**Kick-off: tapered bushing for keyed shafts**

Our belt-drive customers stock one sheave hub for many shaft sizes. They need a tapered bushing that fixes an SD-size hub to a 1-7/16 in keyed shaft. We expect to sell 4,000 a year.

**Must fit**
- Hub: conical seat 55.55 mm across at the mouth, narrowing 1 in 16 on diameter, 32 mm deep.
- Screws: three 1/4-20, evenly spaced on a 68.3 mm circle, supplied with the hub. They are tightened dry to 12 N m. Customers insert them from either side of the joint.
- Shaft: 36.51 mm, down to 36.47 mm. The customer's 3/8 in square key runs the full length of our product.

**Must do**
- Drive 20 kW at 1750 rpm, with occasional peaks of 500 N m, in steady vibration.
- Carry 3.5 kN of belt pull.
- Let the hub run within 0.1 mm of the shaft.
- Come off without a puller, using the same screws, and be fit for use again.

**Limits**
- 90 mm across at most, to clear belt guards.
- Nothing may stand out beyond the hub's far face, where the fitter's socket works.
- 0.75 kg at most, because fitters hold it in one hand while starting the screws.
- Up to a year in an unheated store without rust on the fits.

**Cost and making**
Works cost should stay under 14 dollars. The maker is a small foundry and machine shop. It buys its cutting tools from stock and has no budget for special cutters. One machinist loads the work by hand.

---

**What has to hold**

At 1750 rpm, 20 kW is 20,000 / 183 = 109 N m. The 500 N m peak therefore sets the size of the joint. The hub has no keyway, so all its torque must cross the cone by friction. On the shaft side the key helps.

The only source of grip is the three screws. At 12 N m dry, each pulls about 12,000 / (0.2 × 6.35) = 9,450 N. I take 9.6 kN each, 28.8 kN in all. The cone's half angle is 1.79 degrees. With friction at 0.12, the normal force is 28.8 / (0.031 + 0.12) = 190 kN. On a mean radius of 27.4 mm that holds 0.12 × 190 × 27.4 = 625 N m. Friction of 0.10 still gives about 600 N m, because a slipperier cone wedges harder. I rate the bushing at 565 N m.

**Reaching the screws**

A plain conical bush inside the hub would be the least metal, with screws sunk half in the bush and half in the hub. Here it can't work: the screw circle lies (68.3 - 55.55) / 2 = 6.4 mm outside the hub's mouth. The bushing needs a flange to reach the screws.

The flange is 81 mm across. That leaves 2.8 mm of iron outside the larger screw holes. Going to the permitted 90 mm would add about 0.12 kg and bring the mass to 0.77 kg, over the limit. The flange is 14 mm thick, which gives 2.2 diameters of thread, where I want at least 1.5 in iron. It also leaves a good rim for chuck jaws.

Customers insert screws from either side, so the flange carries two sets of three holes in turn at 60 degrees. Screws that come through the hub end in the 1/4-20 tapped holes. Screws from the flange side pass through plain 7.14 mm holes into the hub.

**Closing on the shaft**

The bore is 36.54 mm, which slides over a full-size shaft with 0.03 mm to spare. On the smallest shaft, and with 0.02 mm of bore tolerance, the play is 0.09 mm. An unbroken sleeve would have to shrink by 0.09 / 36.54 = 0.25 per cent. In ductile iron that means about 420 MPa, beyond a yield near 370. So the ring has to be open.

I cut one slit through barrel and flange together. Slitting the barrel alone would leave the flange as the same unbroken ring. The slit closes by π × 0.09 = 0.28 mm, so a 1.8 mm saw cut has ample room.

The slit could run out through the keyway and save a separate weak place. But then the keyway would narrow by the same 0.28 mm, and the key has only 0.03 mm of side play. It would be pinched before the bore gripped. I put the slit opposite the keyway, and the ring hinges at the thin wall there, about 4 mm at the barrel's tip. Slit and keyway each fall midway between two screw holes.

The keyway is 9.55 mm wide, with its roof 0.25 mm above the key, so the bore closes on the shaft and never on the key's top. If the key took the whole 500 N m, it would push with 500,000 / 18.26 = 27 kN. On a wall about 4.6 by 42 mm that is 140 MPa, which the iron bears in compression.

**Keeping the hub off the flange**

If the hub reaches the flange, the screws clamp flange to hub and the cone gets no more force. Each 0.05 mm of shaft play costs 16 × 0.05 = 0.8 mm of draw, and the parts stretch a little further. I allow 1.6 mm of draw and want 3.2 mm left when tight. The cone therefore measures 55.55 mm at 4.8 mm from the flange, and 55.85 mm at its root. With 55.55 mm right at the flange, the hub would touch it before the cone had gripped at all. On the loosest shaft I still expect over 2 mm of gap, clear of the R 1 root fillet.

A barrel filling the 32 mm seat would be 35.2 mm long. I make it 29 mm, so about 25.5 mm bears. The friction torque is the same, since the screws set the normal force. Pressure rises from about 35 to 43 MPa. Belt pull adds only 3,500 / (54.8 × 25.5) = 2.5 MPa on average, so it doesn't call for the extra length. The short barrel saves about 0.05 kg and ends 6 mm inside the hub's far face. Overall length is 43 mm.

**Iron, and how it is cut**

Turning from 3-1/4 in steel bar would start with 1.9 kg to make a 0.65 kg part. With the cost aim in view I choose a green-sand casting with a cored bore, parted at the back of the flange, with draft on the barrel and stock on the turned faces.

Grey iron casts more cheaply. On the loosest shaft I estimate 220 MPa in the flange's rim as the slit closes, 0.6 of ductile iron's yield. Grey iron is less stiff, so the same closing gives about 220 × 110 / 170 = 142 MPa, but against a proof stress near 165. That is too close for a part that is fitted again and again, so I take GJS-600.

The machinist first grips the cast barrel to face the flange, turn its rim and rough the bore. Soft jaws then hold the true rim while cone and bore are finished in one chucking; this is what makes the hub run true. The keyway is broached, which asks for one section from end to end. Drills and tap are stock sizes, and every hole goes through. The back chamfer of the plain holes clears the root fillet by 1.4 mm. The slit comes last, because the ring may spring when it opens. Turned edges get 0.3 mm chamfers.

After tumbling, the body is phosphated. The coat is only a few microns thick, so it doesn't upset the bore or threads. A thick paint would, and the cone must be fitted clean and dry.

**On the shaft**

There is nothing to assemble at the works and nothing to buy in. The fitter cleans the cones and the keyseat, bonds the key in, slides the bushing on flange first, and puts the hub over the barrel. Three screws go in and are tightened in turn to 12 N m, and the gap is checked. To release the joint, the screws move to the free set of tapped holes, in flange or hub, and push on the other part's face, which must be solid there. Breaking the cone loose takes about 190 × (0.12 - 0.031) = 17 kN, and the screws can give 28.8.

**Check against the brief**

- Hub, screw circle and either-side mounting: met on nominal sizes. A hub bored 0.2 mm small stands 3.2 mm further off and leaves about 22 mm of seat. One bored 2 / 16 = 0.12 mm large would use up the gap on the loosest shaft and reach the flange, so the tolerances of hub and cone must be settled before release.
- Shaft and key: met on nominal sizes, with 0.03 to 0.07 mm of play on the shaft before tightening. The bore's tolerance must not use up the 0.03 mm.
- 20 kW and 500 N m peaks: the drive's steady 109 N m is met. The peaks are to be tested: the cone holds about 600 N m by calculation, but the pull of a dry screw varies, and a sixth less would bring it down to 500. A quarter less, which is common, leaves 450, so a higher or better controlled screw torque has to be agreed with the customers. The margin over my 565 N m rating is small, so that figure is for peaks only, and has yet to be shown by test.
- Belt pull of 3.5 kN: met with the belts over the seat, at 2.5 MPa on average against 43 MPa of clamping pressure.
- Vibration: the cone's 1.79 degrees lie far below the 6.8 degree friction angle, so it locks itself. To be tested.
- Running within 0.1 mm: to be tested. I ask for 0.05 mm between bore and cone.
- Removal and reuse: not met on every hub, and to be tested. The jacking screws need solid metal opposite them. Screws in the hub's tapped holes find none if those holes lie over the flange's plain ones, and screws in the flange's tapped holes find none if the hub has plain holes there, so release from either side depends on the hub. Where the hub's two sets also alternate at 60 degrees, neither way works. Before release the flange's plain set must be turned off its midway position, by an angle worked out from the customers' hubs, though that brings a plain hole nearer the slit. On the loosest shaft I also estimate a local peak of 0.97 of yield at the edge of the plain hole nearest the keyway, so the turn must take that hole away from the keyway. The tapped hole on the keyway's other side is just as near, and its thread is a notch: its peak must be worked out too, and the tapped set turned the opposite way if it is as high. The model doesn't have this turn yet: its plain holes still stand midway between the tapped ones.
- 90 mm across: met, 81 mm.
- Nothing beyond the hub's far face: met, by over 5 mm even on the loosest shaft.
- 0.75 kg: met, 0.65 kg.
- A year in store: to be tested. Phosphate without oil protects little, so a rust-preventive oil must still be specified, to be wiped off cone and bore at fitting.
- 14 dollars: not costed. Casting price, machining time and finish must be added up for 4,000 a year. The casting, stock tools and short barrel serve it.

One risk can't be left to the fitter's judgement. There is no set screw over the key, so the key must sit snugly in its keyseat, or in a closed one on an upright shaft. The bushing has to be held by hand until the screws draw. A key that creeps out in steady vibration can be thrown at 1750 rpm, so the fitting sheet calls for it to be bonded into the shaft's keyseat with retaining compound, kept off the bore and left to set before the drive runs. A set screw through the flange's rim won't do: its hole, opposite the slit, would at least double the 220 MPa there, past the yield near 370.

design.py (build123d, millimetres) builds the pieces and their assembly, and ends with product, the parts list, where each made piece names the folder of its shop programs. Its other words: order: each copy with the way it comes from, and how far; stands: false if it is held, hung or bolted down; mounted: what a wall, door or bench holds; part_of: the larger machine; yearly: how many are made in a year; spec: the ratings, loads, sizes and flows of such a product.

FILE: design.py
"""QD tapered bushing for SD hubs, 1-7/16 in bore with keyway."""
from math import cos, radians, sin, sqrt

from build123d import *


INCH = 25.4

# Flange
FLANGE_D = 81  # QD SD
FLANGE_T = 14
EDGE = 0.3  # chamfer on the turned edges and the plain holes

# Barrel: for QD SD hubs only, in whose seat of 32 it bears on 26; it is too long for an SDS hub
LENGTH = 43
CONE_D = 55.55  # QD SD, at the hub's mouth
TAPER = 1 / 16  # on the diameter, 3/4 in per foot
HUB_GAP = 3.2  # stays between flange and hub with the screws tight
DRAW = 1.6  # the hub's travel from first touch to full screw torque
ROOT_D = CONE_D + TAPER * (HUB_GAP + DRAW)
TIP_D = ROOT_D - TAPER * (LENGTH - FLANGE_T)
ROOT_R = 1  # fillet under the flange, clear of the hub at full draw

# Bore and keyway: take a 1-7/16 in shaft with a 3/8 in square key (ANSI B17.1)
SHAFT_D, KEY = 23 / 16 * INCH, 3 / 8 * INCH
SLIP = 0.03  # slides over a full-size stock shaft and key after phosphating
KEY_TOP_PLAY = 0.25  # the bore closes on the shaft, never on the key's top
BORE_D = SHAFT_D + SLIP
KEY_W = KEY + SLIP
KEY_TO = sqrt(SHAFT_D**2 - KEY**2) / 2 + KEY / 2 + KEY_TOP_PLAY  # axis to roof
KEY_R = 0.4

# Slit, opposite the keyway: lets the hub's cone close the bore on the shaft
SLIT_W = 1.8

# Holes for three cap screws, which go in with the hub; angles count from the slit
BOLT_CIRCLE = 68.3
SCREWS = 3
THREAD_D, THREAD_PITCH = INCH / 4, INCH / 20  # 1/4-20 UNC: standard mounting, and removal after reverse mounting
TAPPED_AT = 30
PLAIN_D = 9 / 32 * INCH  # reverse mounting: ASME B18.2.8 normal fit, so the screws stay free as the slit closes
PLAIN_AT = TAPPED_AT + 180 / SCREWS

# Ratings
TORQUE = 565e3  # N mm, 5000 lb in
BELT_PULL = 4000  # N
SCREW_PULL = 9600  # N, each screw at 12 N m, dry


def make_bushing():
    """Axis along Z, the flange's outer face on z = 0, the slit toward +X."""
    root = (ROOT_D / 2, FLANGE_T)
    with BuildPart() as bushing:
        # Turned body
        with BuildSketch(Plane.XZ) as section:
            Polygon((BORE_D / 2, 0), (FLANGE_D / 2, 0), (FLANGE_D / 2, FLANGE_T), root,
                    (TIP_D / 2, LENGTH), (BORE_D / 2, LENGTH), align=None)
            chamfer(section.vertices().sort_by_distance(root)[1:], EDGE)
            fillet(section.vertices().sort_by_distance(root)[0], ROOT_R)
        revolve(axis=Axis.Z)

        # Plain and tapped holes in turn
        with PolarLocations(BOLT_CIRCLE / 2, SCREWS, PLAIN_AT):
            Hole(PLAIN_D / 2)
        chamfer(bushing.edges(Select.LAST).filter_by(GeomType.CIRCLE), EDGE)
        with PolarLocations(BOLT_CIRCLE / 2, SCREWS, TAPPED_AT):
            Hole(THREAD_D / 2)

        # Keyway and slit, both over the whole length
        with BuildSketch():
            RectangleRounded(KEY_TO, KEY_W, KEY_R, align=(Align.MAX, Align.CENTER))
            Rectangle(FLANGE_D, SLIT_W, align=(Align.MIN, Align.CENTER))
        extrude(amount=LENGTH, mode=Mode.SUBTRACT)
    return bushing.part


if __name__ == "__main__":
    level = Plane((0, 0, FLANGE_D / 2), x_dir=(0, -1, 0), z_dir=(1, 0, 0))  # as on a level shaft
    assembly = Compound(children=[
        Location(level) * make_bushing(),  # Bushing-1
    ])

product = {
    "name": "QD tapered bushing with keyway",
    "yearly": 4000,
    "part_of": "V-belt drive",
    "stands": False,
    "mounted": ["Bushing-1"],  # wedged between the drive's shaft and hub; its slit closes by up to 0.3
    "pieces": {"Bushing": {"folder": "bushing", "material": "ductile iron GJS-600", "finish": "dark grey phosphate"}},
    "order": [{"put": ["Bushing-1"]}],
    "spec": {
        "size": [LENGTH, FLANGE_D, FLANGE_D],
        "grams": 650,
        "mates": [["Bushing-1", "QD bush SDS"],  # names the cone, flange and bolt circle that SD shares; the hub is an SD
                  ["Bushing-1", "1/4-20"],
                  ["Bushing-1", "ANSI B17.1 keyed bore 1-7/16 in"]],
        "loads": [{"on": "Bushing-1", "newtons": BELT_PULL, "way": [0, 0, -1]},
                  # the whole torque as the key's push, though friction in the bore takes most of it
                  {"on": "Bushing-1", "newtons": TORQUE / (SHAFT_D / 2), "way": [0, 0, -1],
                   "at": [LENGTH / 2, (BORE_D / 2 + KEY_TO) / 2, (FLANGE_D - KEY_W) / 2]},
                  *[{"on": "Bushing-1", "newtons": SCREW_PULL, "way": [1, 0, 0],
                     "at": [FLANGE_T / 2, -BOLT_CIRCLE / 2 * cos(a), FLANGE_D / 2 - BOLT_CIRCLE / 2 * sin(a)]}
                    for a in (radians(TAPPED_AT + k * 360 / SCREWS) for k in range(SCREWS))]],
    },
}
